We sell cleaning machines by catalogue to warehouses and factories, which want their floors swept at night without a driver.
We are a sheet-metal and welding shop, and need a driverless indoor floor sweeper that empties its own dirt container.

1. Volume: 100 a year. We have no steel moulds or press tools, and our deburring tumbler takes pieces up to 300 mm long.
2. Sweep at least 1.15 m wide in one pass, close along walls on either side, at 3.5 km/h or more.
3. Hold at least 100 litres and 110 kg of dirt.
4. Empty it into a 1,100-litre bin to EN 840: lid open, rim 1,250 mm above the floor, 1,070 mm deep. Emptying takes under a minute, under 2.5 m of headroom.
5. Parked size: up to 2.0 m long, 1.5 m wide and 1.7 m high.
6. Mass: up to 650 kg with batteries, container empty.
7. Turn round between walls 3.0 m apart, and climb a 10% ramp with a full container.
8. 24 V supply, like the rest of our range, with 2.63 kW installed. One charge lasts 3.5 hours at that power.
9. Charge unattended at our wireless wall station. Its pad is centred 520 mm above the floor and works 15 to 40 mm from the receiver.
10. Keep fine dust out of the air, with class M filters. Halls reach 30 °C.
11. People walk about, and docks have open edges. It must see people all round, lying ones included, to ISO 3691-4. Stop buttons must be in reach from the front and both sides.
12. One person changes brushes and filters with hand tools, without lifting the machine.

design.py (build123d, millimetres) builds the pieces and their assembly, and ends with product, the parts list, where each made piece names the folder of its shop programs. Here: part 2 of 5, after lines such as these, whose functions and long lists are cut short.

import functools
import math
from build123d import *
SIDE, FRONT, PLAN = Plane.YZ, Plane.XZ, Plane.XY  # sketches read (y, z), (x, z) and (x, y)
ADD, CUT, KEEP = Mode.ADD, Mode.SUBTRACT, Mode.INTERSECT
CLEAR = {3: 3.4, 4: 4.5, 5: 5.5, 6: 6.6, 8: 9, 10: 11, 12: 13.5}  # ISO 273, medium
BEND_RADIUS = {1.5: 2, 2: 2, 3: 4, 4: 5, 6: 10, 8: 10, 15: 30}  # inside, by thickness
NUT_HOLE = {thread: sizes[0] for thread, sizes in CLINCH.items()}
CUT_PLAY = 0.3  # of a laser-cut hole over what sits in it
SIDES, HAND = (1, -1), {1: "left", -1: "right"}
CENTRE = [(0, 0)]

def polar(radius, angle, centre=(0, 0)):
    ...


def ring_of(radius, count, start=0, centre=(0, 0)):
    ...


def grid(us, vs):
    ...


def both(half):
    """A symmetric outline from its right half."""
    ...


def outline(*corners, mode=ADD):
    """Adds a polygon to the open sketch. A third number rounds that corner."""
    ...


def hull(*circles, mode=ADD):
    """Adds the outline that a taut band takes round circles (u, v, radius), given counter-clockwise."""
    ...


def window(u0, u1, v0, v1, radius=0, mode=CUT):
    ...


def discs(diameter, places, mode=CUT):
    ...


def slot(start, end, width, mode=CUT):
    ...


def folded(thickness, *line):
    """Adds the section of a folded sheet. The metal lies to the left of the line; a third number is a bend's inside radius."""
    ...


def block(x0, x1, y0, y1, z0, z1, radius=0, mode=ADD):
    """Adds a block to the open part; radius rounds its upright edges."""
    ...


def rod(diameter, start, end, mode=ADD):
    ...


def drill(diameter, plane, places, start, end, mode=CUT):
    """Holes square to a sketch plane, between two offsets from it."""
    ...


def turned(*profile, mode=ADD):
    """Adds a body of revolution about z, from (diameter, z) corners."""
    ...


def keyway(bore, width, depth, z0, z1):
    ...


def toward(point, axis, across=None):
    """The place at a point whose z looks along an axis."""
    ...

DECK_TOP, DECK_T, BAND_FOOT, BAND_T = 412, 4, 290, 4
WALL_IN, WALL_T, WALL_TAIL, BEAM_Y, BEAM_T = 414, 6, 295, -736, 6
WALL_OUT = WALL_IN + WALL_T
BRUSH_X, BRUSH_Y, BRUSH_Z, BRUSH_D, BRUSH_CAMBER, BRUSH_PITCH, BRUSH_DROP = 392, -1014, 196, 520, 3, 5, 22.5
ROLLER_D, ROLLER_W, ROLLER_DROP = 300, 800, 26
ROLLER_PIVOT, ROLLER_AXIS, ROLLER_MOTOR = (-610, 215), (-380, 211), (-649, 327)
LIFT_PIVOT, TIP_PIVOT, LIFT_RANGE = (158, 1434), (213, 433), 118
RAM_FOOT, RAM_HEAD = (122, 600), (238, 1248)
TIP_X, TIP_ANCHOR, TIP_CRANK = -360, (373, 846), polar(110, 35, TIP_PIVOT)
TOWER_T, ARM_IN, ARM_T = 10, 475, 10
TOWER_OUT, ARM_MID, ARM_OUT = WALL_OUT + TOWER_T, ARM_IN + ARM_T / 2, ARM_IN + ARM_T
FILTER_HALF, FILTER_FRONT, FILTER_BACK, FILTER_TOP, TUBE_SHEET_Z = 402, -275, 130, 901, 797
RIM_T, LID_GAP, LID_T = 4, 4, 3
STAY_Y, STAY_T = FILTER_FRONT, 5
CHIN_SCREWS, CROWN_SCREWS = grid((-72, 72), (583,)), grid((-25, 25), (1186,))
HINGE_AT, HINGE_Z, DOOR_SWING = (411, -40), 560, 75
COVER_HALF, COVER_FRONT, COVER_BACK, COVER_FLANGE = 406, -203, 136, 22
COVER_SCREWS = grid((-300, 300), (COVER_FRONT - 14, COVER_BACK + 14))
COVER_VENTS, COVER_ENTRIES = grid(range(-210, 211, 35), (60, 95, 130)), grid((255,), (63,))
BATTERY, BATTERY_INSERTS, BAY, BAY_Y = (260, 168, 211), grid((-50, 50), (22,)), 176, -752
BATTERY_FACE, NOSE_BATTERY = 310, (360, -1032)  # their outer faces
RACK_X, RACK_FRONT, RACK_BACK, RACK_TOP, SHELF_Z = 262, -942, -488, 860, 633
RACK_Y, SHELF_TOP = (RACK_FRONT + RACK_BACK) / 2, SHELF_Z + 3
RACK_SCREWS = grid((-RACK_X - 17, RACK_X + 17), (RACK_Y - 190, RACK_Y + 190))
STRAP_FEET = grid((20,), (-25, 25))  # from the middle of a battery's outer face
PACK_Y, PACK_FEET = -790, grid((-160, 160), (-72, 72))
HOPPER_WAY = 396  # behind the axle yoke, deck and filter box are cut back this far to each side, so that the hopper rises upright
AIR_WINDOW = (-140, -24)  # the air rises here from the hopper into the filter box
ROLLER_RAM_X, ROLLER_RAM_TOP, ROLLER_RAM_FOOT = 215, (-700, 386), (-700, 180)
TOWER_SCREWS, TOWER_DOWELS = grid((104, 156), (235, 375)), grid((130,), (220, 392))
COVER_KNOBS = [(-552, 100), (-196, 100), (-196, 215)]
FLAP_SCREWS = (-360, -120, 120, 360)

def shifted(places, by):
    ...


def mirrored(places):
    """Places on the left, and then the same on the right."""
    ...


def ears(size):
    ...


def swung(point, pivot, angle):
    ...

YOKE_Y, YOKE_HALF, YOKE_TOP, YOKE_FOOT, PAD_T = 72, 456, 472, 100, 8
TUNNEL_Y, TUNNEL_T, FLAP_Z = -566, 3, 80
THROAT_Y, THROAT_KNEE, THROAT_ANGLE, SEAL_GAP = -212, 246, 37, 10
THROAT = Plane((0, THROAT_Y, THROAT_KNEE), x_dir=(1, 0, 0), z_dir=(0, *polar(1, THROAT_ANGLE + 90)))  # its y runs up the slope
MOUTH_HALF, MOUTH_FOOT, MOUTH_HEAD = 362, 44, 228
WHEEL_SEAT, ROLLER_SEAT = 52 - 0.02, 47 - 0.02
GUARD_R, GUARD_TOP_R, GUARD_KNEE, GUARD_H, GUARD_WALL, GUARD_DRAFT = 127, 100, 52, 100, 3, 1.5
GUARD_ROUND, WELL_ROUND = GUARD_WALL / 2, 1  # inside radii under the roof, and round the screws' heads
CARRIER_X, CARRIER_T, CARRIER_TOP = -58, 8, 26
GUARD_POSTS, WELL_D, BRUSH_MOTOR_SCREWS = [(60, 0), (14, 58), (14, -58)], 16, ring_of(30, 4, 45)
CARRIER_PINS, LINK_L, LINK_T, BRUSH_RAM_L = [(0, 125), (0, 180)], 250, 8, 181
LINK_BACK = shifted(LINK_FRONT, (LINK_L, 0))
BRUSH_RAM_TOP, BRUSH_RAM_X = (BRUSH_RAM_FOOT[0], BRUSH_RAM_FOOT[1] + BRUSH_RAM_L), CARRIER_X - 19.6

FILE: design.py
BRISTLES, BRUSH_DEPTH, BRUSH_TOP, BRUSH_HUB_TOP, BRUSH_HUB_FOOT = 90, 108, -4, 8, -24
BRUSH_BOLTS = ring_of(35, 3, 60)
BRUSH_HUB_PROFILE = [(20, BRUSH_HUB_FOOT), (38, BRUSH_HUB_FOOT), (40, BRUSH_HUB_FOOT + 1), (40, BRUSH_TOP), (90, BRUSH_TOP), (90, BRUSH_HUB_TOP), (20, BRUSH_HUB_TOP)]


def brush_unit(s):
    """The frame of a side brush's links; it leans outward."""
    return Pos(s * BRUSH_X, BRUSH_Y, BRUSH_Z) * Rot(0, s * BRUSH_CAMBER, 0)


def brush_head(s):
    """The frame of its carrier, which also leans forward. The right one is the left one turned round."""
    return brush_unit(s) * Rot(BRUSH_PITCH, 0, 0) * Rot(0, 0, 90 - 90 * s)


def guard_body(inset, floor=0):
    """The guard's outer shape, or at an inset that of the room in it."""
    lean = math.tan(math.radians(GUARD_DRAFT))
    with BuildPart() as body:
        for z, radius in ((floor, GUARD_R - floor * lean), (GUARD_KNEE - inset / 4, GUARD_R - GUARD_KNEE * lean), (GUARD_H - inset, GUARD_TOP_R + inset / 3)):
            with BuildSketch(PLAN.offset(z)):
                outline(*((*p, 6 - inset) for p in ring_of(radius - inset / math.cos(math.radians(30)), 6, 90)))
        loft(ruled=True)
    return body.part


def guard_wells(inset, mode):
    """The three wells in which the guard's screws sit."""
    foot, rise = WELL_D / 2 - inset, GUARD_H - CARRIER_TOP - inset
    with Locations(*((*p, CARRIER_TOP + inset) for p in GUARD_POSTS)):
        Cone(foot, foot + rise * math.tan(math.radians(GUARD_DRAFT)), rise, align=(Align.CENTER, Align.CENTER, Align.MIN), mode=mode)


def guard_room():
    with BuildPart() as room:
        add(guard_body(GUARD_WALL, -1))
        guard_wells(0, CUT)
        fillet(room.edges().group_by(Axis.Z)[-1], GUARD_ROUND)
    return room.part


def make_brush_guard():
    with BuildPart() as guard:
        add(guard_body(0))
        guard_wells(GUARD_WALL, CUT)
        fillet(guard.edges().group_by(Axis.Z)[-1], GUARD_ROUND + GUARD_WALL)
        fillet(guard.edges().filter_by_position(Axis.Z, CARRIER_TOP, CARRIER_TOP + GUARD_WALL + 1).filter_by(GeomType.CIRCLE), WELL_ROUND)
        add(guard_room(), mode=CUT)
        drill(CLEAR[4], PLAN, GUARD_POSTS, CARRIER_TOP, CARRIER_TOP + GUARD_WALL)
        drill(80, PLAN, [(0, 0)], GUARD_H - 6, GUARD_H)
        block(CARRIER_X - 2, CARRIER_X + CARRIER_T + 2, -24, 24, GUARD_H - 6, GUARD_H, 2, CUT)
    return guard.part


def make_brush_carrier():
    with BuildPart() as carrier:
        with BuildSketch(FRONT):
            folded(CARRIER_T, (CARRIER_X, CARRIER_PINS[1][1] + 16), (CARRIER_X, CARRIER_TOP - CARRIER_T), (72, CARRIER_TOP - CARRIER_T))
        extrude(amount=70, both=True)
        with BuildSketch(PLAN):
            outline((72, -22, 10), (72, 22, 10), (22, 70, 10), (0, 70, 10), (-38, 40, 8), (-38, 22), (-60, 22), (-60, -22), (-38, -22), (-38, -40, 8), (0, -70, 10), (22, -70, 10))
        extrude(amount=220, mode=KEEP)
        drill(40 + CUT_PLAY, PLAN, [(0, 0)], 0, CARRIER_TOP)
        drill(CLEAR[6], PLAN, BRUSH_MOTOR_SCREWS, 0, CARRIER_TOP)
        drill(4, PLAN, GUARD_POSTS, 0, CARRIER_TOP)
        drill(8, SIDE, CARRIER_PINS, CARRIER_X, CARRIER_X + CARRIER_T)
    return carrier.part


def make_brush_link():
    with BuildPart() as link:
        with BuildSketch(SIDE):
            slot((0, 0), (LINK_L, 0), 26, ADD)
            discs(12, [(0, 0), (LINK_L, 0)])
            discs(8, [(LINK_L / 2, 0)])
        extrude(amount=LINK_T / 2, both=True)
    return link.part


def make_brush_bracket():
    back, (y, z) = BEAM_Y - BRUSH_Y, BRUSH_RAM_TOP
    with BuildPart() as bracket:
        with BuildSketch(SIDE):
            outline((back, 104), (back, 250, 20), (y + 70, z + 16, 20), (y - 16, z + 16, 15), (y - 16, z - 16, 15), (y + 50, z - 16, 20), (back - 62, 240, 20), (back - 62, 104, 12))
            discs(8, [*LINK_BACK, BRUSH_RAM_TOP])
        extrude(amount=CARRIER_T / 2, both=True)
    return bracket.part


def make_brush_hub():
    with BuildPart() as hub:
        turned(*BRUSH_HUB_PROFILE)
        keyway(20, 6, 2.8, BRUSH_HUB_FOOT, BRUSH_HUB_TOP)  # DIN 6885
        drill(6, PLAN, BRUSH_BOLTS, BRUSH_TOP, BRUSH_HUB_TOP)
    return hub.part


def make_side_brush():
    with BuildPart() as brush:
        turned((40.4, BRUSH_TOP), (192, BRUSH_TOP), (212, -26), (200, -36), (104, -36), (100, BRUSH_HUB_FOOT), (40.4, BRUSH_HUB_FOOT))
        drill(CLEAR[6], PLAN, BRUSH_BOLTS, BRUSH_HUB_FOOT, BRUSH_TOP)
        tufts = []
        for root, tip, turn in (((94, -24), BRUSH_D / 2 - 1, 0), ((80, -30), BRUSH_D / 2 - 14, 180 / BRISTLES)):
            run = Vector(tip - root[0], 0, 2 - BRUSH_DEPTH - root[1])
            with BuildSketch(Plane((root[0], 0, root[1]), x_dir=run, z_dir=run.cross(Vector(0, 1, 0)))):
                outline((0, -1.8), (run.length, -3.5), (run.length, 3.5), (0, 1.8))
            tuft = extrude(amount=2, both=True, mode=Mode.PRIVATE).solid()
            tufts += [Rot(0, 0, turn + 360 * k / BRISTLES) * tuft for k in range(BRISTLES)]
        add(tufts)
    return brush.part


def gear_motor(diameter, gear_l, motor_l, pilot, pilot_l, shaft, screws):
    """A brushless planetary gear motor. Its flange is z = 0 and its shaft looks down."""
    top, body = gear_l + motor_l, diameter - 5
    with BuildPart() as motor:
        turned((shaft + 0.1, -pilot_l), (pilot - 1, -pilot_l), (pilot, 0.5 - pilot_l), (pilot, 0), (diameter, 0), (diameter, gear_l), (body, gear_l), (body, top - 22), (body - 8, top - 20), (body - 8, top - 2),
               (body - 12, top), (0, top), (0, 20), (shaft + 0.1, 20))
        drill(6, PLAN, screws, 0, 16)
        rod(16, (0, 0, top - 11), (0, body / 2, top - 11))  # plug
    return motor.part


def keyed_shaft(collar, shoulder, diameter, length, key_w, key_l, thread):
    """The output of a gear motor: the shoulder lies so far under the flange."""
    end, middle = -shoulder - length, -shoulder - length / 2
    with BuildPart() as shaft:
        turned((0, 19.9), (collar, 19.9), (collar, -shoulder), (diameter, -shoulder), (diameter, end + 0.8), (diameter - 1.6, end), (0, end))
        with BuildSketch(SIDE.offset(diameter / 2 - key_w * 0.6)):
            slot((0, middle - (key_l - key_w) / 2), (0, middle + (key_l - key_w) / 2), key_w, ADD)
        extrude(amount=key_w, mode=CUT)
        drill(thread, PLAN, [(0, 0)], end, end + 2.2 * thread)
    return shaft.part


def parallel_key(width, length):
    """DIN 6885 A, lying along z with its foot on x = 0."""
    with BuildPart() as key:
        with BuildSketch(SIDE):
            slot((0, (width - length) / 2), (0, (length - width) / 2), width, ADD)
        extrude(amount=width)
    return key.part


ACTUATOR_CLOSED, ACTUATOR_NECK, ACTUATOR_EYE, FLOAT = 160, 22, 18, 20


def eye(z, diameter, width, bore, neck):
    """Adds a pin eye across y at a height, with its neck reaching along z."""
    rod(diameter, (0, -width / 2, z), (0, width / 2, z))
    block(-0.4 * diameter, 0.4 * diameter, -width / 2, width / 2, min(z, z + neck), max(z, z + neck))
    rod(bore, (0, -width, z), (0, width, z), CUT)


def make_actuator_body():
    """The rear pin is the origin, the rod looks along z and the motor lies at -x."""
    with BuildPart() as body:
        eye(0, 22, ACTUATOR_EYE, 10.2, ACTUATOR_NECK)
        block(-57, 19, -19, 19, ACTUATOR_NECK, 52, 12)
        rod(33, (0, 0, 52), (0, 0, ACTUATOR_CLOSED - ACTUATOR_NECK))
        rod(36, (-38, 0, 52), (-38, 0, 108))
        rod(20.1, (0, 0, 54), (0, 0, ACTUATOR_CLOSED), CUT)
    return body.part


def make_actuator_rod():
    """Its eye is a slot, whose inner end is the origin. The actuator only sets how low a brush hangs: over a hump the pin rides along the slot."""
    with BuildPart() as tube:
        rod(20, (0, 0, 56 - ACTUATOR_CLOSED), (0, 0, 2 - ACTUATOR_NECK))
        block(-9, 9, -ACTUATOR_EYE / 2, ACTUATOR_EYE / 2, 2 - ACTUATOR_NECK, 0)
        with BuildSketch(FRONT):
            slot((0, 0), (0, FLOAT), 22, ADD)
        extrude(amount=ACTUATOR_EYE / 2, both=True)
        with BuildSketch(FRONT):
            slot((0, 0), (0, FLOAT), 10.2, ADD)
        extrude(amount=ACTUATOR_EYE, both=True, mode=CUT)
    return tube.part


def strut(x, foot, head, flip=1):
    """The places of a cylinder's or actuator's two pins, in a plane across x."""
    way = Vector(0, head[0] - foot[0], head[1] - foot[1]).normalized()
    return [toward((x, *pin), way, Vector(flip, 0, 0).cross(way)) for pin in (foot, head)]


# ---------------------------------------------------------------- Main roller
ROLLER_ARM_IN, ROLLER_ARM_T, COVER_T, COVER_TOP, SKIRT_T = 430, 8, 3, 378, 4
ROLLER_ARM_OUT = ROLLER_ARM_IN + ROLLER_ARM_T
HOUSING_D, HOUSING_L, HOUSING_FLANGE, HOUSING_PLAY, HOUSING_SCREWS = 58, 66, 6, 5, ring_of(36, 3, 90)  # the play is that in the cover's slot
HUB_FACE, DRIVE_PINS = 346 - ROLLER_ARM_OUT, ring_of(22, 2)  # the hubs are drawn outward from the arm's outer face
BELT_X, BIG_PULLEY, SMALL_PULLEY, PULLEY_W, BELT_W, BELT_H = 459, 118, 63, 18, 9.7, 8  # datum diameters; section SPZ, ISO 4183
GROOVE_DEPTH, GROOVE_ANGLE, BELT_TAKE_UP = 11, {BIG_PULLEY: 38, SMALL_PULLEY: 34}, (-20, 15)  # the motor slides in to fit the belt, and out to tighten it
ROLLER_MOTOR_SCREWS, FLATS, SQUARE_PLAY = ring_of(45, 4, 45), 18, 0.05
BELT_ANGLE = math.degrees(math.atan2(ROLLER_MOTOR[1] - ROLLER_AXIS[1], ROLLER_MOTOR[0] - ROLLER_AXIS[0]))
SKIRT_SCREWS, SKIRT_Z, SKIRT_SIZE, SKIRT_SLOT = (-520, -450, -310, -240), 56, (-590, -120, 4, 76), (55, 66, 7)  # a worn skirt is let down by 10


def make_roller():
    core, half = 120, ROLLER_W / 2
    with BuildPart() as rows:
        with BuildSketch(PLAN):
            with PolarLocations((ROLLER_D + core) / 4 - 1.2, 6):
                Rectangle((ROLLER_D - core) / 2 + 2, 14)
        for face in rows.pending_faces[:]:
            add(Solid.extrude_linear_with_rotation(face, (0, 0, 0), (0, 0, half - 2), 30))  # six chevron rows
        mirror(about=Plane.XY)
    with BuildPart() as roller:
        insert = HUB_FACE + ROLLER_ARM_OUT - 0.5
        turned((core, -half), (core, half), (104, half), (104, insert), (25.2, insert), (25.2, insert - 16), (104, insert - 16), (104, 16 - insert), (25.2, 16 - insert), (25.2, -insert), (104, -insert), (104, -half))
        drill(8.3, PLAN, DRIVE_PINS, -half, half)
        add(rows.part)
    return roller.part


def hub_profile(end):
    return [(0, HUB_FACE - 14), (22, HUB_FACE - 14), (25, HUB_FACE - 12.5), (25, HUB_FACE), (64, HUB_FACE), (64, HUB_FACE + 14), (27, HUB_FACE + 14), (27, -HOUSING_L), (20, -HOUSING_L), (20, end - 0.8), (18.4, end), (0, end)]


PULLEY_MID = BELT_X - ROLLER_ARM_OUT
IDLER_END, DRIVE_END = HOUSING_FLANGE - 0.5, PULLEY_MID + PULLEY_W / 2 - 0.5
ROLLER_KEY_Z, ROLLER_KEY_L = 17.5, 18


def roller_hub(end):
    with BuildPart() as hub:
        turned(*hub_profile(end))
        drill(8, PLAN, DRIVE_PINS, HUB_FACE, HUB_FACE + 14)  # H7
        drill(8, PLAN, [(0, 0)], end - 20, end)
    return hub.part


def make_idler_hub():
    return roller_hub(IDLER_END)


def make_drive_hub():
    with BuildPart() as hub:
        add(roller_hub(DRIVE_END))
        with BuildSketch(SIDE.offset(6.5)):
            slot((0, ROLLER_KEY_Z - 6), (0, ROLLER_KEY_Z + 6), 6, ADD)  # DIN 6885
        extrude(amount=6, mode=CUT)
    return hub.part


HOUSING_PROFILE = [(48, -HOUSING_L), (HOUSING_D - 1.6, -HOUSING_L), (HOUSING_D, 0.8 - HOUSING_L), (HOUSING_D, 0), (86, 0), (86, HOUSING_FLANGE), (48, HOUSING_FLANGE), (ROLLER_SEAT, HOUSING_FLANGE - 0.5),
                   (ROLLER_SEAT, HOUSING_FLANGE - 14), (41, HOUSING_FLANGE - 14), (41, 14 - HOUSING_L), (ROLLER_SEAT, 14 - HOUSING_L), (ROLLER_SEAT, 0.5 - HOUSING_L)]  # N7 seats of two 6204


def make_bearing_housing():
    with BuildPart() as housing:
        turned(*HOUSING_PROFILE)
        drill(CLEAR[5], PLAN, HOUSING_SCREWS, 0, HOUSING_FLANGE)
    return housing.part


PULLEY_WINDOWS, PULLEY_WINDOW_D = ring_of(32, 6, 30), 18


def groove_sizes(pitch_d):
    """Its middle, its widths at top and floor, and its depth."""
    return 0, BELT_W, BELT_W - 2 * GROOVE_DEPTH * math.tan(math.radians(GROOVE_ANGLE[pitch_d] / 2)), GROOVE_DEPTH


def groove(pitch_d):
    top, (_, wide, floor, depth) = pitch_d + 4, groove_sizes(pitch_d)
    return [(top, -PULLEY_W / 2), (top, -wide / 2), (top - 2 * depth, -floor / 2), (top - 2 * depth, floor / 2), (top, wide / 2), (top, PULLEY_W / 2)]


def pulley_profile(pitch_d, bore):
    return [(bore, HOUSING_FLANGE - PULLEY_MID), (28, HOUSING_FLANGE - PULLEY_MID), (28, -PULLEY_W / 2), *groove(pitch_d), (bore, PULLEY_W / 2)]


BIG_PULLEY_PROFILE, SMALL_PULLEY_PROFILE = pulley_profile(BIG_PULLEY, 20), pulley_profile(SMALL_PULLEY, 16)


def make_roller_pulley():
    with BuildPart() as pulley:
        turned(*BIG_PULLEY_PROFILE)
        keyway(20, 6, 2.8, -20, 20)  # DIN 6885
        drill(PULLEY_WINDOW_D, PLAN, PULLEY_WINDOWS, -20, 20)
    return pulley.part


def make_motor_pulley():
    with BuildPart() as pulley:
        turned(*SMALL_PULLEY_PROFILE)
        keyway(16, 5, 2.3, -20, 20)  # DIN 6885
    return pulley.part


def make_belt():
    narrow = BELT_W / 2 - BELT_H * math.tan(math.radians(GROOVE_ANGLE[BIG_PULLEY] / 2))
    span, big, small = math.dist(ROLLER_AXIS, ROLLER_MOTOR), BIG_PULLEY / 2 + 2, SMALL_PULLEY / 2 + 2
    with BuildSketch() as back:
        hull((0, 0, big), (span, 0, small))
    with BuildPart() as belt:
        path = back.sketch.face().outer_wire()
        start = path.position_at(0)
        inward = Vector(0, 0, 1).cross(path.tangent_at(0))
        inward *= math.copysign(1, inward.dot(Vector(span / 2, 0) - start))
        section = Face(Wire.make_polygon([start + inward * depth + Vector(0, 0, z) for depth, z in ((0, BELT_W / 2), (0, -BELT_W / 2), (BELT_H, -narrow), (BELT_H, narrow))]))
        sweep(section, path)
    return belt.part


def along_belt(place, travel):
    return polar(travel, BELT_ANGLE, place)


# The belt's case is shut below, ahead, behind and outside. Its skid lies level at the arms' lowest, no lower than the roller covers' edges
CASE_T, CASE_DEPTH, CASE_R, CASE_NOSE_R = 2, 40, BIG_PULLEY / 2 + 6, 46
CASE_X = ROLLER_ARM_OUT + CASE_DEPTH
CASE_POSTS = [swung(p, ROLLER_AXIS, BELT_ANGLE) for p in shifted([(100, -22), (100, 22), (200, 0)], ROLLER_AXIS)]


def case_line():
    """The inside of the case's rim, from the motor's end, along the lower run of the belt and round the roller's pulley."""
    nose, skid = along_belt(ROLLER_MOTOR, BELT_TAKE_UP[1]), 270 + ROLLER_DROP
    run = BELT_ANGLE + 90 + math.degrees(math.asin((CASE_R - CASE_NOSE_R) / math.dist(ROLLER_AXIS, nose)))
    corner = lambda middle, radius, a, b: polar(radius / math.cos(math.radians(b - a) / 2), (a + b) / 2, middle)
    faces = (run, skid, 360, 430)  # the ways in which its flats look; the top stays open, so that the case comes off downward
    return [corner(nose, CASE_NOSE_R, BELT_ANGLE - 70, BELT_ANGLE), corner(nose, CASE_NOSE_R, BELT_ANGLE, run), *(corner(ROLLER_AXIS, CASE_R, a, b) for a, b in zip(faces, faces[1:]))]


def make_belt_guard():
    with BuildPart() as guard:
        with BuildSketch(SIDE):
            outline(*((*p, BEND_RADIUS[CASE_T]) for p in case_line()))
            offset(amount=CASE_T)
            discs(CLEAR[6], CASE_POSTS)
        extrude(amount=-CASE_T)
    return guard.part


def make_belt_skid():
    """The rim of the belt's case, welded to the guard. It is set back where the arm closes the case."""
    line = case_line()[::-1]
    clear_of_arm = Vector(line[2]) + (Vector(line[3]) - Vector(line[2])).normalized() * 45
    with BuildPart() as skid:
        for run, depth in ((line, CASE_DEPTH - 1), ([*line[:3], tuple(clear_of_arm)[:2]], CASE_DEPTH + 3)):
            with BuildSketch(SIDE):
                folded(CASE_T, *run)
            extrude(amount=depth)
    return skid.part


def roller_arm(lobes, square):
    with BuildSketch(SIDE) as arm:
        hull((*ROLLER_PIVOT, 30), (*ROLLER_AXIS, 47), *lobes)
        with Locations(ROLLER_PIVOT):
            if square:
                Rectangle(FLATS + SQUARE_PLAY, FLATS + SQUARE_PLAY, mode=CUT)
            else:
                Circle(FLATS / 2 - 0.25, mode=CUT)  # the broach's pilot
        discs(HOUSING_D + CUT_PLAY, [ROLLER_AXIS])
        discs(5, shifted(HOUSING_SCREWS, ROLLER_AXIS))
        if lobes:
            discs(6, CASE_POSTS)
            for place, width in ((ROLLER_MOTOR, 22), *((p, CLEAR[6]) for p in ring_of(45, 4, 45 + BELT_ANGLE, ROLLER_MOTOR))):  # slots, to tighten the belt
                slot(*(along_belt(place, travel) for travel in BELT_TAKE_UP), width + CUT_PLAY)
    return arm.sketch


def make_idler_arm(square=True):
    with BuildPart() as arm:
        extrude(roller_arm([], square), amount=ROLLER_ARM_T / 2, both=True)
    return arm.part


def make_drive_arm(square=True):
    with BuildPart() as arm:
        extrude(roller_arm([(*along_belt(ROLLER_MOTOR, BELT_TAKE_UP[1]), 58)], square), amount=ROLLER_ARM_T / 2, both=True)
    return arm.part


def make_clamp_plate():
    """Covers the slots, under the heads of the motor's screws."""
    with BuildPart() as plate:
        with BuildSketch(PLAN):
            window(-42, 42, -42, 42, 8, ADD)
            discs(22, CENTRE)
            discs(CLEAR[6], ROLLER_MOTOR_SCREWS)
        extrude(amount=3)
    return plate.part


ROLLER_MOTOR_L = 230


def make_roller_motor():
    """Flange, planetary gear, motor and encoder cap."""
    cap = ROLLER_MOTOR_L - 10
    with BuildPart() as motor:
        turned((20.1, 0), (80, 0), (80, 60), (76, 60), (76, cap - 32), (68, cap - 30), (68, cap - 2), (64, cap), (0, cap), (0, 20), (20.1, 20))
        block(-41, 41, -41, 41, 0, 10, 6)
        drill(20.1, PLAN, [(0, 0)], 0, 10)
        drill(6, PLAN, ROLLER_MOTOR_SCREWS, 0, 10)
        rod(26, (0, 0, cap - 1), (0, 0, ROLLER_MOTOR_L))  # plug
    return motor.part


CROSS_SHAFT_END, CRANK_T = ROLLER_ARM_OUT - 0.5, 15
CROSS_SHAFT_D = 25


def make_cross_shaft():
    with BuildPart() as shaft:
        rod(CROSS_SHAFT_D, (-CROSS_SHAFT_END, 0, 0), (CROSS_SHAFT_END, 0, 0))
        for s in SIDES:
            end = sorted((s * ROLLER_ARM_IN, s * ROLLER_ARM_OUT))
            for flat in (FLATS / 2, -FLATS / 2 - 5):  # a square for the arm
                block(*end, -15, 15, flat, flat + 5, mode=CUT)
                block(*end, flat, flat + 5, -15, 15, mode=CUT)
            rod(10, (s * CROSS_SHAFT_END, 0, 0), (s * (CROSS_SHAFT_END - 20), 0, 0), CUT)
        rod(6, (ROLLER_RAM_X - CRANK_T / 2, 0, -15), (ROLLER_RAM_X - CRANK_T / 2, 0, 15), CUT)  # H7
    return shaft.part


def make_roller_crank():
    tip = (ROLLER_RAM_FOOT[0] - ROLLER_PIVOT[0], ROLLER_RAM_FOOT[1] - ROLLER_PIVOT[1])
    with BuildPart() as crank:
        with BuildSketch(SIDE):
            hull((0, 0, 25), (*tip, 16))
            discs(CROSS_SHAFT_D + CUT_PLAY, [(0, 0)])
            discs(8, [tip])
        extrude(amount=CRANK_T / 2, both=True)
        rod(6, (0, 0, -30), (0, 0, 30), CUT)  # H7
    return crank.part


def make_roller_cover():
    with BuildPart() as cover:
        with BuildSketch(SIDE):
            outline((-586, 43, 6), (-176, 43, 6), (-176, 290, 20), (-270, COVER_TOP, 40), (-490, COVER_TOP, 40), (-556, 290, 20), (-586, 170, 20))
            swing = [swung(ROLLER_AXIS, ROLLER_PIVOT, -ROLLER_DROP * part) for part in (0, 0.5, 1)]
            SlotArc(Edge.make_three_point_arc(*swing), HOUSING_D + 2 * HOUSING_PLAY, mode=CUT)
            discs(CLEAR[6], COVER_KNOBS)
            discs(NUT_HOLE[6], grid(SKIRT_SCREWS, (SKIRT_Z,)))
        extrude(amount=COVER_T / 2, both=True)
    return cover.part


def make_side_skirt():
    with BuildPart() as skirt:
        with BuildSketch(SIDE):
            window(*SKIRT_SIZE, 3, ADD)
            for y in SKIRT_SCREWS:
                slot((y, SKIRT_SLOT[0]), (y, SKIRT_SLOT[1]), SKIRT_SLOT[2])
        extrude(amount=SKIRT_T / 2, both=True)
    return skirt.part


def make_skirt_strip():
    with BuildPart() as strip:
        with BuildSketch(SIDE):
            window(-580, -180, SKIRT_Z - 11, SKIRT_Z + 11, 3, ADD)
            discs(CLEAR[6], grid(SKIRT_SCREWS, (SKIRT_Z,)))
        extrude(amount=1, both=True)
    return strip.part


def make_flap():
    with BuildPart() as flap:
        with BuildSketch(FRONT):
            window(2 - WALL_IN, WALL_IN - 2, 4 - FLAP_Z, 22, 3, ADD)
            for x in FLAP_SCREWS:
                slot((x, -2), (x, 10), 7)  # a worn flap is let down by 10
        extrude(amount=SKIRT_T)
    return flap.part


def make_flap_strip():
    with BuildPart() as strip:
        with BuildSketch(FRONT):
            window(-400, 400, -12, 12, 3, ADD)
            discs(CLEAR[6], grid(FLAP_SCREWS, (0,)))
        extrude(amount=2)
    return strip.part


# ---------------------------------------------------------------- Towers, lift arms and hopper
END_FLOAT = 3  # the welded frames may be this much off in width: thrust rings locate the left arm, and the right one floats on its pins
BOSS_SCREWS, BOSS_END, PIN_FACE = ring_of(32, 4), ARM_IN - 1.7 - END_FLOAT, ARM_OUT + 0.3 + END_FLOAT
BAR_SLOPE, BAR_FOOT, BAR_W, BAR_T = 37, (102, 1440), 60, 10
TOP_BAR = Plane((0, *BAR_FOOT), x_dir=(1, 0, 0), z_dir=(0, *polar(1, BAR_SLOPE + 90)))  # its y runs up the slope
BAR_SCREWS, BAR_SHOULDER = (18, 42), 8  # the bar is let into the towers, which lean on its shoulders
ROD_AT, ROD_D, STUD_Y = (132, 1372), 20, 168
STRIP_SCREWS = [(96, 520), (96, 868)]
PROP_PIVOT, PROP_T, PROP_LIFT, PROP_KNOB = (120, 1262), 10, 70, (30, 100)  # the props hold the arms at this lift; the knob by its radius and angle
on_bar = lambda along, up: tuple(TOP_BAR.from_local_coords((0, along, up)))[1:]
TOWER_TOP = on_bar(BAR_W + 2, BAR_T)


def make_tower():
    near, far = BAR_SHOULDER - CUT_PLAY, BAR_W - BAR_SHOULDER + CUT_PLAY
    with BuildPart() as tower:
        with BuildSketch(SIDE):
            outline((80, 205, 10), (180, 205, 10), (182, 760, 200), (238, 1183, 100), (238, 1432, 30), (194, TOWER_TOP[1], 20), TOWER_TOP, on_bar(far, BAR_T), on_bar(far, 0), on_bar(near, 0), on_bar(near, BAR_T),
                    (*on_bar(-2, BAR_T), 3), (84, 1277, 100), (128, 1100, 200), (128, 930, 30), (80, 890, 10))
            discs(30 + CUT_PLAY, [LIFT_PIVOT])
            discs(16, [RAM_FOOT])
            discs(12, [PROP_PIVOT])
            discs(CLEAR[8], shifted(BOSS_SCREWS, LIFT_PIVOT))
            discs(8, TOWER_DOWELS)  # H7
            discs(6, [*STRIP_SCREWS, polar(*PROP_KNOB, PROP_PIVOT)])
            discs(CLEAR[8], [ROD_AT])
            discs(CLEAR[10], [(190, 1373)])
            discs(CLEAR[12], TOWER_SCREWS)
        extrude(amount=TOWER_T / 2, both=True)
        drill(5, TOP_BAR, grid((0,), BAR_SCREWS), 0, -11)
        drill(5, PLAN, [(0, STUD_Y)], TOWER_TOP[1], TOWER_TOP[1] - 10)
    return tower.part


def make_top_bar():
    with BuildPart() as bar:
        with BuildSketch(PLAN):
            outline(*both([(WALL_OUT, 0), (WALL_OUT, BAR_SHOULDER), (TOWER_OUT, BAR_SHOULDER), (TOWER_OUT, BAR_W - BAR_SHOULDER), (WALL_OUT, BAR_W - BAR_SHOULDER), (WALL_OUT, BAR_W)]))
            discs(CLEAR[5], mirrored(grid((WALL_OUT + TOWER_T / 2,), BAR_SCREWS)))
        extrude(amount=BAR_T)
    return bar.part


def make_buffer_rod():
    with BuildPart() as bar:
        rod(ROD_D, (-WALL_OUT, 0, 0), (WALL_OUT, 0, 0))
        for s in SIDES:
            rod(8, (s * WALL_OUT, 0, 0), (s * (WALL_OUT - 20), 0, 0), CUT)
    return bar.part


BUFFER_X, BUFFER_L = 206, 326
BUFFER_SECTION = [(-4, 13), (14, 33), (37, 27), (40, 23), (35, -19), (31, -22), (6, -24), (-4, -13)]


def make_buffer():
    with BuildPart() as buffer:
        with BuildSketch(SIDE):
            outline(*BUFFER_SECTION)
            discs(ROD_D, [(0, 0)])
        extrude(amount=BUFFER_L / 2, both=True)
    return buffer.part


def make_tower_strip():
    with BuildPart() as strip:
        with BuildSketch(SIDE):
            slot(*STRIP_SCREWS, 20, ADD)
            discs(CLEAR[6], STRIP_SCREWS)
        extrude(amount=3, both=True)
    return strip.part


PIN_D, PIN_SPIGOT, PIN_HEAD_T = 20, 14, 8

TOWER_BOSS_END, HOPPER_TUBE_HALF = BOSS_END - TOWER_OUT, 400
HOPPER_BOSS_END = BOSS_END - HOPPER_TUBE_HALF
TUBE_D, TUBE_WALL = 48.3, 4
SEAT = lambda end: [(PIN_D + 1, end), (PIN_D, end - 0.5), (PIN_D, end - PIN_SPIGOT), (0, end - PIN_SPIGOT)]  # H7
TOWER_BOSS_PROFILE = [(0, -16), (29, -16), (30, -15.5), (30, 0), (84, 0), (84, 8), (44, 8), (44, TOWER_BOSS_END), *SEAT(TOWER_BOSS_END)]
HOPPER_BOSS_PROFILE = [(0, -15), (38.5, -15), (40.1, -14.2), (40.1, 0), (46, 0), (46, HOPPER_BOSS_END), *SEAT(HOPPER_BOSS_END)]
PIN_L = PIN_SPIGOT + PIN_FACE - BOSS_END
PIVOT_PIN_PROFILE = [(CLEAR[10], -PIN_L), (PIN_D - 1.2, -PIN_L), (PIN_D - 0.03, 0.6 - PIN_L), (PIN_D - 0.03, 0), (56, 0), (56, PIN_HEAD_T - 1.5), (53, PIN_HEAD_T), (19, PIN_HEAD_T), (19, 4), (CLEAR[10], 4)]  # f7


def make_tower_boss():
    with BuildPart() as boss:
        turned(*TOWER_BOSS_PROFILE)
        drill(CLEAR[8], PLAN, BOSS_SCREWS, 0, 8)
        drill(10, PLAN, [(0, 0)], TOWER_BOSS_END - PIN_SPIGOT - 19, TOWER_BOSS_END - PIN_SPIGOT)
    return boss.part


PIVOT_PLATE_T = 6


def make_pivot_plate():
    """Lies inside the tower, and takes the screws of its boss."""
    with BuildPart() as plate:
        with BuildSketch(SIDE):
            outline(*((*p, 10) for p in ring_of(47, 4)))
            discs(30 + CUT_PLAY, CENTRE)
            discs(8, BOSS_SCREWS)
        extrude(amount=PIVOT_PLATE_T / 2, both=True)
    return plate.part


def make_hopper_boss():
    with BuildPart() as boss:
        turned(*HOPPER_BOSS_PROFILE)
        drill(10, PLAN, [(0, 0)], HOPPER_BOSS_END - PIN_SPIGOT - 19, HOPPER_BOSS_END - PIN_SPIGOT)
    return boss.part


def make_pivot_pin():
    with BuildPart() as pin:
        turned(*PIVOT_PIN_PROFILE)
    return pin.part


FORK_PIN, TIP_PIN = (20, 40.3), (16, 37.3)  # diameter, length under the head


def pin_profile(diameter, length):
    return [(0, -length), (diameter - 2, -length), (diameter - 0.04, 1 - length), (diameter - 0.04, 0), (diameter + 8, 0), (diameter + 8, 2.5), (diameter + 7, 3), (0, 3)]  # f7


def cylinder_pin(diameter, length):
    with BuildPart() as pin:
        turned(*pin_profile(diameter, length))
        drill(8, PLAN, [(0, 0)], -length, 16 - length)
    return pin.part


def make_fork_pin():
    return cylinder_pin(*FORK_PIN)


def make_tip_pin():
    return cylinder_pin(*TIP_PIN)


CROSS_TUBES = [((278, 1290), -51), ((422, 842), 90), ((396, 545), 54)]  # middle, and the slope of the long side
CROSS_TUBE = (60, 30, 3)


PROPPED_TUBE = swung(CROSS_TUBES[0][0], LIFT_PIVOT, PROP_LIFT)
PROP_REACH = math.dist(PROPPED_TUBE, PROP_PIVOT)
PROP_SWING = round(90 + math.degrees(math.atan2(PROPPED_TUBE[1] - PROP_PIVOT[1], PROPPED_TUBE[0] - PROP_PIVOT[0])))


def make_service_prop():
    """Hangs from its pivot inside the tower. With the hopper raised it is swung up to the end of its slot and clamped by its knob;
    the arms are then let down until the upper cross tube sits in its notch. Notch and slot."""
    radius, angle = PROP_KNOB
    with BuildPart() as prop:
        with BuildSketch(SIDE):
            outline((-30, 44, 25), (44, 44, 43), (44, -34, 40), (26, -70, 60), (20, 12 - PROP_REACH, 3), (-26, 12 - PROP_REACH, 3))
            with Locations(swung((PROPPED_TUBE[0] - PROP_PIVOT[0], PROPPED_TUBE[1] - PROP_PIVOT[1]), (0, 0), -PROP_SWING)):
                Rectangle(*CROSS_TUBE[:2], rotation=CROSS_TUBES[0][1] + PROP_LIFT - PROP_SWING, mode=CUT)
            SlotArc(Edge.make_three_point_arc(*(polar(radius, angle - turn) for turn in (1.3, PROP_SWING / 2, PROP_SWING - 1.3))), 7.5, mode=CUT)
            discs(16, CENTRE)  # H7
        extrude(amount=PROP_T / 2, both=True)
    return prop.part


def make_lift_arm():
    with BuildPart() as arm:
        with BuildSketch(SIDE):
            outline(polar(32, 39, LIFT_PIVOT), (460, 1108, 120), (456, 590, 120), (348, 426, 90), (TIP_PIVOT[0], TIP_PIVOT[1] - 32), (TIP_PIVOT[0], TIP_PIVOT[1] + 32), (278, 468, 50), (372, 604, 60),
                    (376, 1070, 60), (276, 1210, 20), (210, 1214, 22), (206, 1296, 40), polar(32, 205, LIFT_PIVOT))
            discs(64, [LIFT_PIVOT, TIP_PIVOT], ADD)
            discs(23, [LIFT_PIVOT, TIP_PIVOT])  # H7, for the bushes
            discs(FORK_PIN[0], [RAM_HEAD])  # H7
            discs(CLEAR[8], [polar(way * 17, angle, middle) for middle, angle in CROSS_TUBES for way in SIDES] + [(418, 1115), (436, 1074)])  # vents of the cross tubes
        extrude(amount=ARM_T / 2, both=True)
    return arm.part


def make_cross_tube():
    wide, high, wall = CROSS_TUBE
    with BuildPart() as tube:
        with BuildSketch(SIDE):
            RectangleRounded(wide, high, 2 * wall)
            RectangleRounded(wide - 2 * wall, high - 2 * wall, wall, mode=CUT)
        extrude(amount=ARM_IN, both=True)
    return tube.part


TIP_LUG_X, TIP_LUG_T = 14.5, 8


def make_anchor_lug():
    reach = CROSS_TUBES[1][0][0] - CROSS_TUBE[1] / 2 - TIP_ANCHOR[0]
    with BuildPart() as lug:
        with BuildSketch(SIDE):
            outline((reach, -20), (reach, 20), (-20, 20, 20), (-20, -20, 20))
            discs(TIP_PIN[0], [(0, 0)])  # H7
        extrude(amount=TIP_LUG_T / 2, both=True)
    return lug.part


HOPPER_HALF, HOPPER_FLOOR, HOPPER_ROOF, HOPPER_BACK, HOPPER_T = 387, 70, 392, 330, 2
MOUTH = THROAT.offset(-SEAL_GAP)
HOPPER_FRONT = THROAT_Y + 12
on_mouth = lambda z: (MOUTH.origin.Y + (z - MOUTH.origin.Z) / math.tan(math.radians(THROAT_ANGLE)), z)
HOPPER_LIP = MOUTH.origin.Z + (HOPPER_FRONT - MOUTH.origin.Y) * math.tan(math.radians(THROAT_ANGLE))
HOPPER_HEEL = [(HOPPER_BACK - 45, HOPPER_FLOOR), (HOPPER_BACK, HOPPER_FLOOR + 45)]  # clears a ramp
HOPPER_LEAN = 12  # of the front wall, down which the dirt slides at 39 degrees when the hopper is tipped
EAR_HOLES = shifted(grid((-38, 38), (-29,)), TIP_PIVOT)  # above the roof: each side is screwed down by them while its edges are broken
HOPPER_TOE = HOPPER_FRONT + (HOPPER_LIP - HOPPER_FLOOR) * math.tan(math.radians(HOPPER_LEAN))


def make_hopper_pan():
    with BuildPart() as pan:
        with BuildSketch(SIDE):
            folded(HOPPER_T, (HOPPER_FRONT + 0.6, HOPPER_LIP - 2.6), (HOPPER_TOE, HOPPER_FLOOR), *HOPPER_HEEL, (HOPPER_BACK, HOPPER_ROOF - HOPPER_T))
        extrude(amount=HOPPER_HALF, both=True)
    return pan.part


def make_hopper_roof():
    with BuildPart() as roof:
        with BuildSketch(SIDE):
            folded(HOPPER_T, (HOPPER_BACK, HOPPER_ROOF), on_mouth(HOPPER_ROOF), (HOPPER_FRONT, HOPPER_LIP))
        extrude(amount=HOPPER_HALF, both=True)
        with BuildSketch(MOUTH):
            window(-MOUTH_HALF, MOUTH_HALF, MOUTH_FOOT, MOUTH_HEAD, 15, ADD)
        extrude(amount=4, both=True, mode=CUT)
    return roof.part


def make_hopper_side():
    y, z, lap = *TIP_PIVOT, 4
    with BuildPart() as side:
        with BuildSketch(SIDE):
            outline((HOPPER_FRONT - lap, HOPPER_LIP + 2, 4), (HOPPER_TOE - lap, HOPPER_FLOOR - lap, 6), (HOPPER_HEEL[0][0] + 2, HOPPER_FLOOR - lap, 6), (HOPPER_BACK + lap, HOPPER_HEEL[1][1] - 2, 6),
                    (HOPPER_BACK + lap, HOPPER_ROOF + lap, 6), (y + 62, HOPPER_ROOF + lap, 10), (y + 30, z + 38, 30), (y - 30, z + 38, 30), (y - 62, HOPPER_ROOF + lap, 10), (on_mouth(HOPPER_ROOF)[0] - 1, HOPPER_ROOF + 2, 6))
            discs(TUBE_D + CUT_PLAY, [TIP_PIVOT])
            discs(CLEAR[6], EAR_HOLES)
        extrude(amount=HOPPER_T / 2, both=True)
    return side.part


def make_hopper_tube():
    with BuildPart() as tube:
        with BuildSketch(SIDE):
            Circle(TUBE_D / 2)
            Circle(TUBE_D / 2 - TUBE_WALL, mode=CUT)
        extrude(amount=HOPPER_TUBE_HALF, both=True)
    return tube.part


def make_tip_crank():
    y, z = TIP_PIVOT
    with BuildPart() as crank:
        with BuildSketch(SIDE):
            outline((y - 44, HOPPER_ROOF), (y + 60, HOPPER_ROOF), (TIP_CRANK[0] + 27, TIP_CRANK[1] + 5, 20), (TIP_CRANK[0] - 3, TIP_CRANK[1] + 28, 20), (y - 38, z + 28, 30))
            discs(TUBE_D + CUT_PLAY, [TIP_PIVOT])
            discs(TIP_PIN[0], [TIP_CRANK])  # H7
        extrude(amount=TIP_LUG_T / 2, both=True)
    return crank.part


# In the sweeping position all three pistons stand on their cylinders' bottoms: these are the stops of the arms and of the hopper. The threads of forks and eye set the squeeze of the mouth seal
LIFT_RAM = dict(bore=40, rod_d=25, tube=50, closed=math.dist(RAM_FOOT, RAM_HEAD), pin=20, eye_w=25, nose=100, ports=180)
TIP_RAM = dict(bore=40, rod_d=20, tube=50, closed=math.dist(TIP_ANCHOR, TIP_CRANK), pin=16, eye_w=20, nose=50, ports=270)
RAM_NECK, RAM_BOTTOM = 30, 42


def ram_barrel(bore, rod_d, tube, closed, pin, eye_w, nose, ports):
    """The foot pin is the origin; two G1/4 elbows and the position sensor's plug stand at the angle of the ports."""
    front, out = closed - nose, lambda radius, z: (*polar(radius, ports), z)
    with BuildPart() as barrel:
        turned((0, RAM_NECK), (tube - 4, RAM_NECK), (tube, RAM_NECK + 2), (tube, front - 2), (tube - 4, front), (rod_d + 0.1, front), (rod_d + 0.1, front - 30), (bore, front - 30), (bore, RAM_BOTTOM), (0, RAM_BOTTOM))
        eye(0, 2 * pin, eye_w, pin + 0.2, RAM_NECK)
        for z in ram_ports(closed):
            rod(20, out(tube / 2 + 2, z), out(tube / 2 + 16, z))
            rod(14, out(bore / 2 + 1, z), out(tube / 2 + 3, z))
        rod(12, out(bore / 2 + 1, ram_plug(closed)), out(tube / 2 + 16, ram_plug(closed)))
    return barrel.part


def ram_plug(closed):
    return 0.18 * closed


def ram_ports(closed):
    return (0.29 * closed, 0.4 * closed)


def ram_rod(bore, rod_d, tube, closed, pin, eye_w, nose, ports):
    """The rod's pin is the origin. The lift cylinders end in a fork."""
    piston, forked = RAM_BOTTOM - closed, nose > 50
    with BuildPart() as ram:
        turned((0, piston), (bore - 0.1, piston), (bore - 0.1, piston + 24), (rod_d, piston + 24), (rod_d, 14 - nose), (0, 14 - nose))
        if forked:
            block(-20, 20, -20, 20, 14 - nose, 20)
            chamfer(ram.faces().sort_by(Axis.Z)[-1].edges().filter_by(Axis.Y), 8)
            block(-21, 21, -ARM_T / 2 - 0.4, ARM_T / 2 + 0.4, 28 - nose, 21, mode=CUT)
            rod(pin + 0.1, (0, -21, 0), (0, 21, 0), CUT)
        else:
            eye(0, 2 * pin, eye_w, pin + 0.2, 14 - nose)
    return ram.part


GAUGE_PORT, GAUGE_L = (12, 55, 104), 60  # M12 x 1.5, ISO 6149


def make_power_pack():
    """Motor, pump with its valve block, and tank, on two foot plates."""
    with BuildPart() as pack:
        for x in (-160, 160):
            block(x - 16, x + 16, -84, 84, 0, 4, 5)
            block(x - 16, x + 16, -30, 30, 0, 30)
        drill(CLEAR[6], PLAN, PACK_FEET, 0, 4)
        rod(104, (-230, 0, 70), (-50, 0, 70))
        block(-50, 30, -55, 55, 14, 130, 4)
        rod(116, (30, 0, 72), (240, 0, 72))
        rod(30, (200, 0, 120), (200, 0, 146))
        drill(32, PLAN, grid((-30, 10), (-26, 26)), 130, 176, ADD)  # valve coils
        rod(12, GAUGE_PORT, Vector(GAUGE_PORT) - (0, 14, 0), CUT)
    return pack.part


def make_pressure_sensor():
    """It reads the lift cylinders' line, and so weighs the hopper."""
    with BuildPart() as sensor:
        turned((0, -12), (12, -12), (12, 0), (22, 0), (22, 48), (12, 50), (12, GAUGE_L), (0, GAUGE_L))
        with BuildSketch(PLAN):
            RegularPolygon(12, 6, major_radius=False)
        extrude(amount=9)
    return sensor.part


# ---------------------------------------------------------------- Filter and fan
FILTER_Y = (FILTER_FRONT + FILTER_BACK) / 2
CARTRIDGES, CARTRIDGE_D, CARTRIDGE_L, CARTRIDGE_FLANGE = grid((-276, -92, 92, 276), (FILTER_Y - 88, FILTER_Y + 88)), 150, 260, 6
FRAME_MOUNTS, FRAME_SIZE = grid((-184, 184), (FILTER_Y - 145, FILTER_Y + 145)), (754, 372)
FRAME_GAP, SHAKE = 15, 5  # the frame with its cartridges floats on rubber mounts this high, and is free to shake this far
FRAME_Z = TUBE_SHEET_Z + 3 + FRAME_GAP
SHAKER_FEET = ring_of(24, 4)
LID_BACK, LID_HALF = 190, COVER_HALF + 6
LID_KNOBS = grid((-370, -130, 130, 370), (FILTER_FRONT + 12, LID_BACK - 12))  # all outside the cover: lid, fan and cover come off as one
PLUG_AT, PLUG_EARS = (COVER_ENTRIES[0][0], COVER_FRONT - 36), grid((-34, 34), (0,))
STAY_SCREWS = grid((-25, 25), (870,))
CHUTE_RUN = FILTER_FRONT + 2 - AIR_WINDOW[0], FILTER_BACK - 2 - AIR_WINDOW[1] - 2
CHUTES = [Plane((0, AIR_WINDOW[0], DECK_TOP), x_dir=(-1, 0, 0), z_dir=(0, 1, 1)), Plane((0, AIR_WINDOW[1] + 2, DECK_TOP), x_dir=(1, 0, 0), z_dir=(0, -1, 1))]  # y runs up the slope
FAN_AT, FAN_FEET, FAN_INLET = (0, -34), ring_of(158, 3, 50), 120
HINGE_SCREWS, CASING_SCREWS = grid((28,), (-84, -28, 28, 84)), [(62, 812), (58, 482)]
SHAKER_PLUG = 45
SHAKER_LEAD = (185, FRAME_Z + 3 + SHAKER_PLUG)


def make_filter_casing():
    with BuildPart() as casing:
        with BuildSketch(PLAN.offset(DECK_TOP)):
            folded(2, (-FILTER_HALF, FILTER_BACK - 2), (-FILTER_HALF, FILTER_FRONT), (FILTER_HALF, FILTER_FRONT), (FILTER_HALF, FILTER_BACK - 2))
        extrude(amount=FILTER_TOP - DECK_TOP)
        block(-FILTER_HALF, FILTER_HALF, YOKE_Y - CUT_PLAY, YOKE_Y + WALL_T + CUT_PLAY, DECK_TOP, YOKE_TOP + CUT_PLAY, mode=CUT)
        drill(NUT_HOLE[6], SIDE, shifted(HINGE_SCREWS, (0, HINGE_Z)) + CASING_SCREWS, -FILTER_HALF, FILTER_HALF)
        drill(NUT_HOLE[6], FRONT, STAY_SCREWS, -FILTER_FRONT, -FILTER_FRONT - 2)
        drill(10 + CUT_PLAY, FRONT, [SHAKER_LEAD], -FILTER_FRONT, -FILTER_FRONT - 2)
    return casing.part


def make_filter_back():
    with BuildPart() as back:
        with BuildSketch(FRONT):
            outline(*both([(FILTER_HALF, FILTER_TOP), (FILTER_HALF, DECK_TOP), (HOPPER_WAY - 2, DECK_TOP), (HOPPER_WAY - 2, DECK_TOP + 14, 3)]))
        extrude(amount=2)
    return back.part


def chute(run):
    """What is shaken off the cartridges slides down it at 45 degrees to the deck's opening, and falls into the hopper. It is welded tight all round, as the box's floor."""
    with BuildPart() as sheet:
        with BuildSketch(PLAN):
            window(2 - FILTER_HALF, FILTER_HALF - 2, 0, abs(run) * math.sqrt(2), 4, ADD)
        extrude(amount=1.5)
    return sheet.part


def make_front_chute():
    return chute(CHUTE_RUN[0])


def make_dust_chute():
    return chute(CHUTE_RUN[1])


def make_tube_sheet():
    with BuildPart() as sheet:
        with BuildSketch(PLAN):
            window(2 - FILTER_HALF, FILTER_HALF - 2, FILTER_FRONT + 2, FILTER_BACK - 2, 3, ADD)
            discs(CARTRIDGE_D + 2 * SHAKE, CARTRIDGES)
            discs(NUT_HOLE[6], FRAME_MOUNTS)
        extrude(amount=3)
    return sheet.part


def rim_sketch(hole, back):
    with BuildSketch(PLAN) as rim:
        window(-FILTER_HALF, FILTER_HALF, FILTER_FRONT, LID_BACK, 4, ADD)
        window(23 - FILTER_HALF, FILTER_HALF - 23, FILTER_FRONT + 23, back, 10)
        discs(hole, LID_KNOBS)
    return rim.sketch


def make_filter_rim():
    with BuildPart() as rim:
        extrude(rim_sketch(NUT_HOLE[6], FILTER_BACK - 2), amount=RIM_T)
    return rim.part


def make_lid_gasket():
    with BuildPart() as gasket:
        extrude(rim_sketch(9.7, LID_BACK - 23), amount=6)  # the lid squeezes it to LID_GAP, down to the spacers that it grips in its holes
    return gasket.part


def make_filter_lid():
    """Its side flanges keep the gasket squeezed between the two rows of knobs."""
    with BuildPart() as lid:
        with BuildSketch(FRONT.offset(-FILTER_FRONT - 1)):
            folded(LID_T, (LID_T - LID_HALF, -20), (LID_T - LID_HALF, 0), (LID_HALF - LID_T, 0), (LID_HALF - LID_T, -20))
        extrude(amount=FILTER_FRONT + 1 - LID_BACK)
        drill(FAN_INLET, PLAN, [FAN_AT], 0, LID_T)
        drill(CLEAR[6], PLAN, LID_KNOBS, 0, LID_T)
        drill(NUT_HOLE[6], PLAN, shifted(FAN_FEET, FAN_AT), 0, LID_T)
        drill(NUT_HOLE[5], PLAN, COVER_SCREWS, 0, LID_T)
        drill(NUT_HOLE[4], PLAN, shifted(PLUG_EARS, PLUG_AT), 0, LID_T)
    return lid.part


def make_lid_plug():
    """The one plug that joins the fan, the rear stop buttons and the key switch to the machine."""
    with BuildPart() as plug:
        block(-41, 41, -9, 9, 0, 3, 4)
        block(-26, 26, -12, 12, 0, 36, 4)
        block(-24, 24, -11, 11, 36, COVER_ENTRIES[0][1] + 14, 4)
        drill(CLEAR[4], PLAN, PLUG_EARS, 0, 3)
    return plug.part


def make_shaker_frame():
    """The cartridges' soft collars snap into it."""
    with BuildPart() as frame:
        with BuildSketch(PLAN):
            with Locations((0, FILTER_Y)):
                RectangleRounded(*FRAME_SIZE, 20)
            discs(CARTRIDGE_D, CARTRIDGES)
            discs(CLEAR[6], FRAME_MOUNTS + shifted(SHAKER_FEET, (0, FILTER_Y)))
        extrude(amount=3)
    return frame.part


def make_frame_gasket():
    with BuildPart() as gasket:
        with BuildSketch(PLAN):
            RectangleRounded(*FRAME_SIZE, 20)
            RectangleRounded(FRAME_SIZE[0] - 32, FRAME_SIZE[1] - 32, 6, mode=CUT)
        extrude(amount=20)  # the frame squeezes it to FRAME_GAP
    return gasket.part


def make_shaker_mount():
    with BuildPart() as mount:
        turned((0, -10), (6, -10), (6, 0), (25, 0), (25, FRAME_GAP), (6, FRAME_GAP), (6, FRAME_GAP - 8), (0, FRAME_GAP - 8))
    return mount.part


def make_cartridge():
    with BuildPart() as cartridge:
        with BuildSketch(PLAN.offset(-10)):
            outline(*(polar(CARTRIDGE_D / 2 - 1 - 14 * (k % 2), 360 * k / 48) for k in range(48)))  # pleats
            discs(100, [(0, 0)])
        extrude(amount=20 - CARTRIDGE_L)
        turned((100, -10), (CARTRIDGE_D - 1, -10), (CARTRIDGE_D + 0.6, -4), (CARTRIDGE_D + 0.6, 0), (162, 0), (162, CARTRIDGE_FLANGE), (100, CARTRIDGE_FLANGE))  # soft collar
        rod(CARTRIDGE_D - 1, (0, 0, -CARTRIDGE_L), (0, 0, 10 - CARTRIDGE_L))
    return cartridge.part


def make_shaker_motor():
    """It stands upright, and so shakes the frame sideways, where the mounts are soft."""
    with BuildPart() as motor:
        turned((0, 0), (68, 0), (68, 12), (62, 14), (62, 58), (56, 62), (0, 62))
        rod(12, (28, 0, SHAKER_PLUG), (40, 0, SHAKER_PLUG))
        drill(6, PLAN, SHAKER_FEET, 0, 10)
    return motor.part


def make_fan_housing():
    with BuildPart() as fan:
        for wall, mode in ((0, ADD), (3, CUT)):
            with BuildSketch(PLAN.offset(wall)):
                Circle(135 - wall)
                window(-190 - wall, 0, wall - 135 + 8, -50 - wall, mode=ADD)
            extrude(amount=90 - 2 * wall, mode=mode)
        with BuildSketch(PLAN):
            for foot in FAN_FEET:
                slot(foot, (foot[0] * 0.88, foot[1] * 0.88), 24, ADD)
        extrude(amount=3)
        for y in range(-116, -56, 9):  # finger guard of the outlet
            block(-190, -186, y - 1, y + 1, 2, 88)
        turned((0, 89), (108, 89), (108, 196), (98, 202), (0, 202))
        drill(FAN_INLET, PLAN, [(0, 0)], 0, 3)
        drill(14.1, PLAN, [(0, 0)], 80, 150)
        drill(CLEAR[6], PLAN, FAN_FEET, 0, 3)
    return fan.part


def make_fan_impeller():
    with BuildPart() as impeller:
        turned((0, 60), (30, 60), (30, 78), (220, 78), (220, 81), (14, 81), (14, 149.9), (0, 149.9))
        turned((FAN_INLET, 8), (220, 22), (220, 25), (FAN_INLET, 11))
        with BuildSketch(FRONT):
            outline((62, 10), (109, 23), (109, 79), (62, 79))
        blade = extrude(amount=1, both=True, mode=Mode.PRIVATE)
        add([Rot(0, 0, 36 * k) * blade for k in range(10)])
    return impeller.part


def make_hood_stay():
    with BuildPart() as stay:
        with BuildSketch(FRONT):
            window(-45, 45, STAY_SCREWS[0][1] - 30, 1202, 8, ADD)
            discs(CLEAR[6], STAY_SCREWS)
            discs(CLEAR[4], CROWN_SCREWS)
        extrude(amount=STAY_T)
    return stay.part


# ---------------------------------------------------------------- Batteries and electronics
BAYS, DIVIDERS = [BAY_Y + k * BAY for k in (-1, 0, 1)], [BAY_Y + k * BAY / 2 for k in (-1, 1, 3)]
BATTERY_PLACES = [(*NOSE_BATTERY, DECK_TOP), *((BATTERY_FACE, y, SHELF_TOP) for y in BAYS)]  # the left ones, by the foot of their outer faces
SHELF_NUTS = mirrored([p for y in BAYS for p in shifted(STRAP_FEET, (BATTERY_FACE, y))])
BOX_FRONT, BOX_Y, BOX_BACK = DIVIDERS
MOUNTS, MOUNT_H = grid((-288, 288), (BOX_FRONT + 40, BOX_BACK - 40)), 20
TRAY_Z, TRAY_H, TRAY_HALF, BOX_HALF, BOX_SEAL = RACK_TOP + MOUNT_H, 139, 302, 272, 4
TRAY_TOP, BOX_LID_Z, BOX_LID_T = TRAY_Z + 3, TRAY_Z + TRAY_H + BOX_SEAL, 2
LOW, HIGH = TRAY_Z + 89, TRAY_Z + 105


def paired(ports):
    """The same ports on the left and on the right."""
    return {f"{hand} {name}": (s * x, z, d) for s, hand in HAND.items() for name, (x, z, d) in ports.items()}


# Each cable leaves the box through a membrane of its own, which seals and grips it: x, row, and the cable's diameter
FRONT_PORTS = paired({"lamp": (42, HIGH, 4), "drop": (42, LOW, 5), "lidar": (30, HIGH, 6), "wheel 1": (6, LOW, 8), "wheel 2": (6, HIGH, 8)}) | {
    "front scanner": (30, LOW, 6), "front lidar": (-30, LOW, 6), "middle drop": (18, LOW, 5), "front stop": (18, HIGH, 5), "steering": (-18, HIGH, 8)}
REAR_PORTS = paired({"cylinder": (110, HIGH, 4), "flank scanner": (110, LOW, 6), "rear scanner": (125, HIGH, 6), "front flank": (125, LOW, 4), "rear flank": (140, HIGH, 4), "catch": (140, LOW, 4),
                     "rear drop": (155, HIGH, 5), "actuator": (155, LOW, 6), "brush": (170, LOW, 8)}) | {
    "display": (65, HIGH, 6), "pressure": (65, LOW, 4), "pack": (80, HIGH, 10), "valves": (80, LOW, 6), "sounder": (95, HIGH, 4), "roller actuator": (95, LOW, 6), "fan": (170, HIGH, 8), "rear stops": (185, HIGH, 7),
    "shaker": (185, LOW, 5), "key": (200, HIGH, 4), "converter": (200, LOW, 5), "drives": (215, HIGH, 12), "box fan": (215, LOW, 4), "tip cylinder": (-95, HIGH, 4), "roller 1": (-95, LOW, 7), "roller 2": (-80, LOW, 7), "roller 3": (-65, LOW, 7)}
ENTRY_PLATES = {"Front entry plate": list(FRONT_PORTS.values()), **{f"{hand.title()} entry plate": [p for p in REAR_PORTS.values() if s * p[0] > 0] for s, hand in HAND.items()}}
POWER_ROW, CONTROL_ROW = BOX_Y - 94, BOX_Y + 84
# Each unit in the box: its place, and its width, depth and height
UNITS = {"Traction controller": ([(-185, POWER_ROW)], (150, 110, 55)), "Roller controller": ([(-40, POWER_ROW)], (110, 110, 45)), "Main contactor": ([(58, POWER_ROW), (128, POWER_ROW)], (56, 70, 58)),
         "Converter": ([(215, POWER_ROW)], (70, 100, 38)), "Precharge unit": ([(68, BOX_Y - 16)], (60, 24, 30)), "Fuse block": ([(180, BOX_Y)], (150, 28, 40)), "Navigation computer": ([(-190, CONTROL_ROW)], (136, 116, 56)),
         "Safety controller": ([(-76, CONTROL_ROW)], (66, 116, 58)), "Motor driver": ([(x, CONTROL_ROW) for x in (-14, 22, 58)], (28, 116, 58)), "Tilt sensor": ([(-128, BOX_Y - 6)], (50, 24, 28))}
BOARD_AT, BOARD_SIZE, BOARD_HOLES, BOARD_LIFT = (178, CONTROL_ROW), (160, 110), grid((-74, 74), (-49, 49)), 10
CONNECTORS = {"supply": (-56, -45), "left actuator": (-32, -45), "right actuator": (-8, -45), "roller actuator": (16, -45), "valves": (48, -45), "shaker": (-50, 45), "bus": (-20, 45)}
UNIT_EARS = [ear for places, size in UNITS.values() for place in places for ear in shifted(ears(size), place)]
BRIDGE_Y, BRIDGE_TOP = BAYS[0] - BAY / 2 + 1, 692
LIDAR_AT, LAMP_AT, LAMP_SCREWS, EYE_TURN = (309, -1056), (297, -1106), grid((0,), (-9, 9)), -30  # both look out through the window behind the eye


def make_rack_wall():
    """The left one, about the rack's middle."""
    with BuildPart() as wall:
        with BuildSketch(FRONT):
            folded(2, (RACK_X, SHELF_Z), (RACK_X, DECK_TOP), (RACK_X + 30, DECK_TOP))
        extrude(amount=RACK_BACK - RACK_Y, both=True)
        drill(CLEAR[6], PLAN, shifted(RACK_SCREWS[2:], (0, -RACK_Y)), DECK_TOP, DECK_TOP + 2)
        with BuildSketch(SIDE.offset(RACK_X)):
            for way in SIDES:
                window(way * 20, way * 195, DECK_TOP + 35, SHELF_Z - 35, 25, ADD)
        extrude(amount=2, mode=CUT)
    return wall.part


def make_rack_brace():
    with BuildPart() as brace:
        with BuildSketch(FRONT):
            outline(*both([(RACK_X, SHELF_Z), (RACK_X, DECK_TOP), (RACK_X - 40, DECK_TOP), (RACK_X - 62, SHELF_Z - 30, 40)]))
        extrude(amount=1, both=True)
    return brace.part


def make_battery_shelf():
    with BuildPart() as shelf:
        with BuildSketch(PLAN):
            window(-BATTERY_FACE - 35, BATTERY_FACE + 35, BRIDGE_Y - 3, BOX_BACK + 1, 5, ADD)
            for s, y in grid(SIDES, BAYS):
                window(s * 75, s * (RACK_X - 15), y - 60, y + 60, 20)
            window(-48, 48, BAYS[0] - 72, BAYS[0] + 72, 10)  # the cables fall through here, between the batteries
            discs(NUT_HOLE[6], SHELF_NUTS)
        extrude(amount=3)
    return shelf.part


def make_rack_divider():
    with BuildPart() as divider:
        with BuildSketch(FRONT):
            window(5 - BATTERY_FACE, BATTERY_FACE - 5, SHELF_TOP, RACK_TOP - 3, mode=ADD)
            for s in SIDES:
                window(s * 25, s * (BATTERY_FACE - 45), SHELF_TOP + 30, RACK_TOP - 30, 25)
        extrude(amount=1, both=True)
    return divider.part


def make_rack_spine():
    with BuildPart() as spine:
        with BuildSketch(SIDE):
            window(1 - BAY / 2, BAY / 2 - 1, SHELF_TOP, RACK_TOP - 3, mode=ADD)
            window(25 - BAY / 2, BAY / 2 - 25, SHELF_TOP + 30, RACK_TOP - 30, 40)
        extrude(amount=1, both=True)
    return spine.part
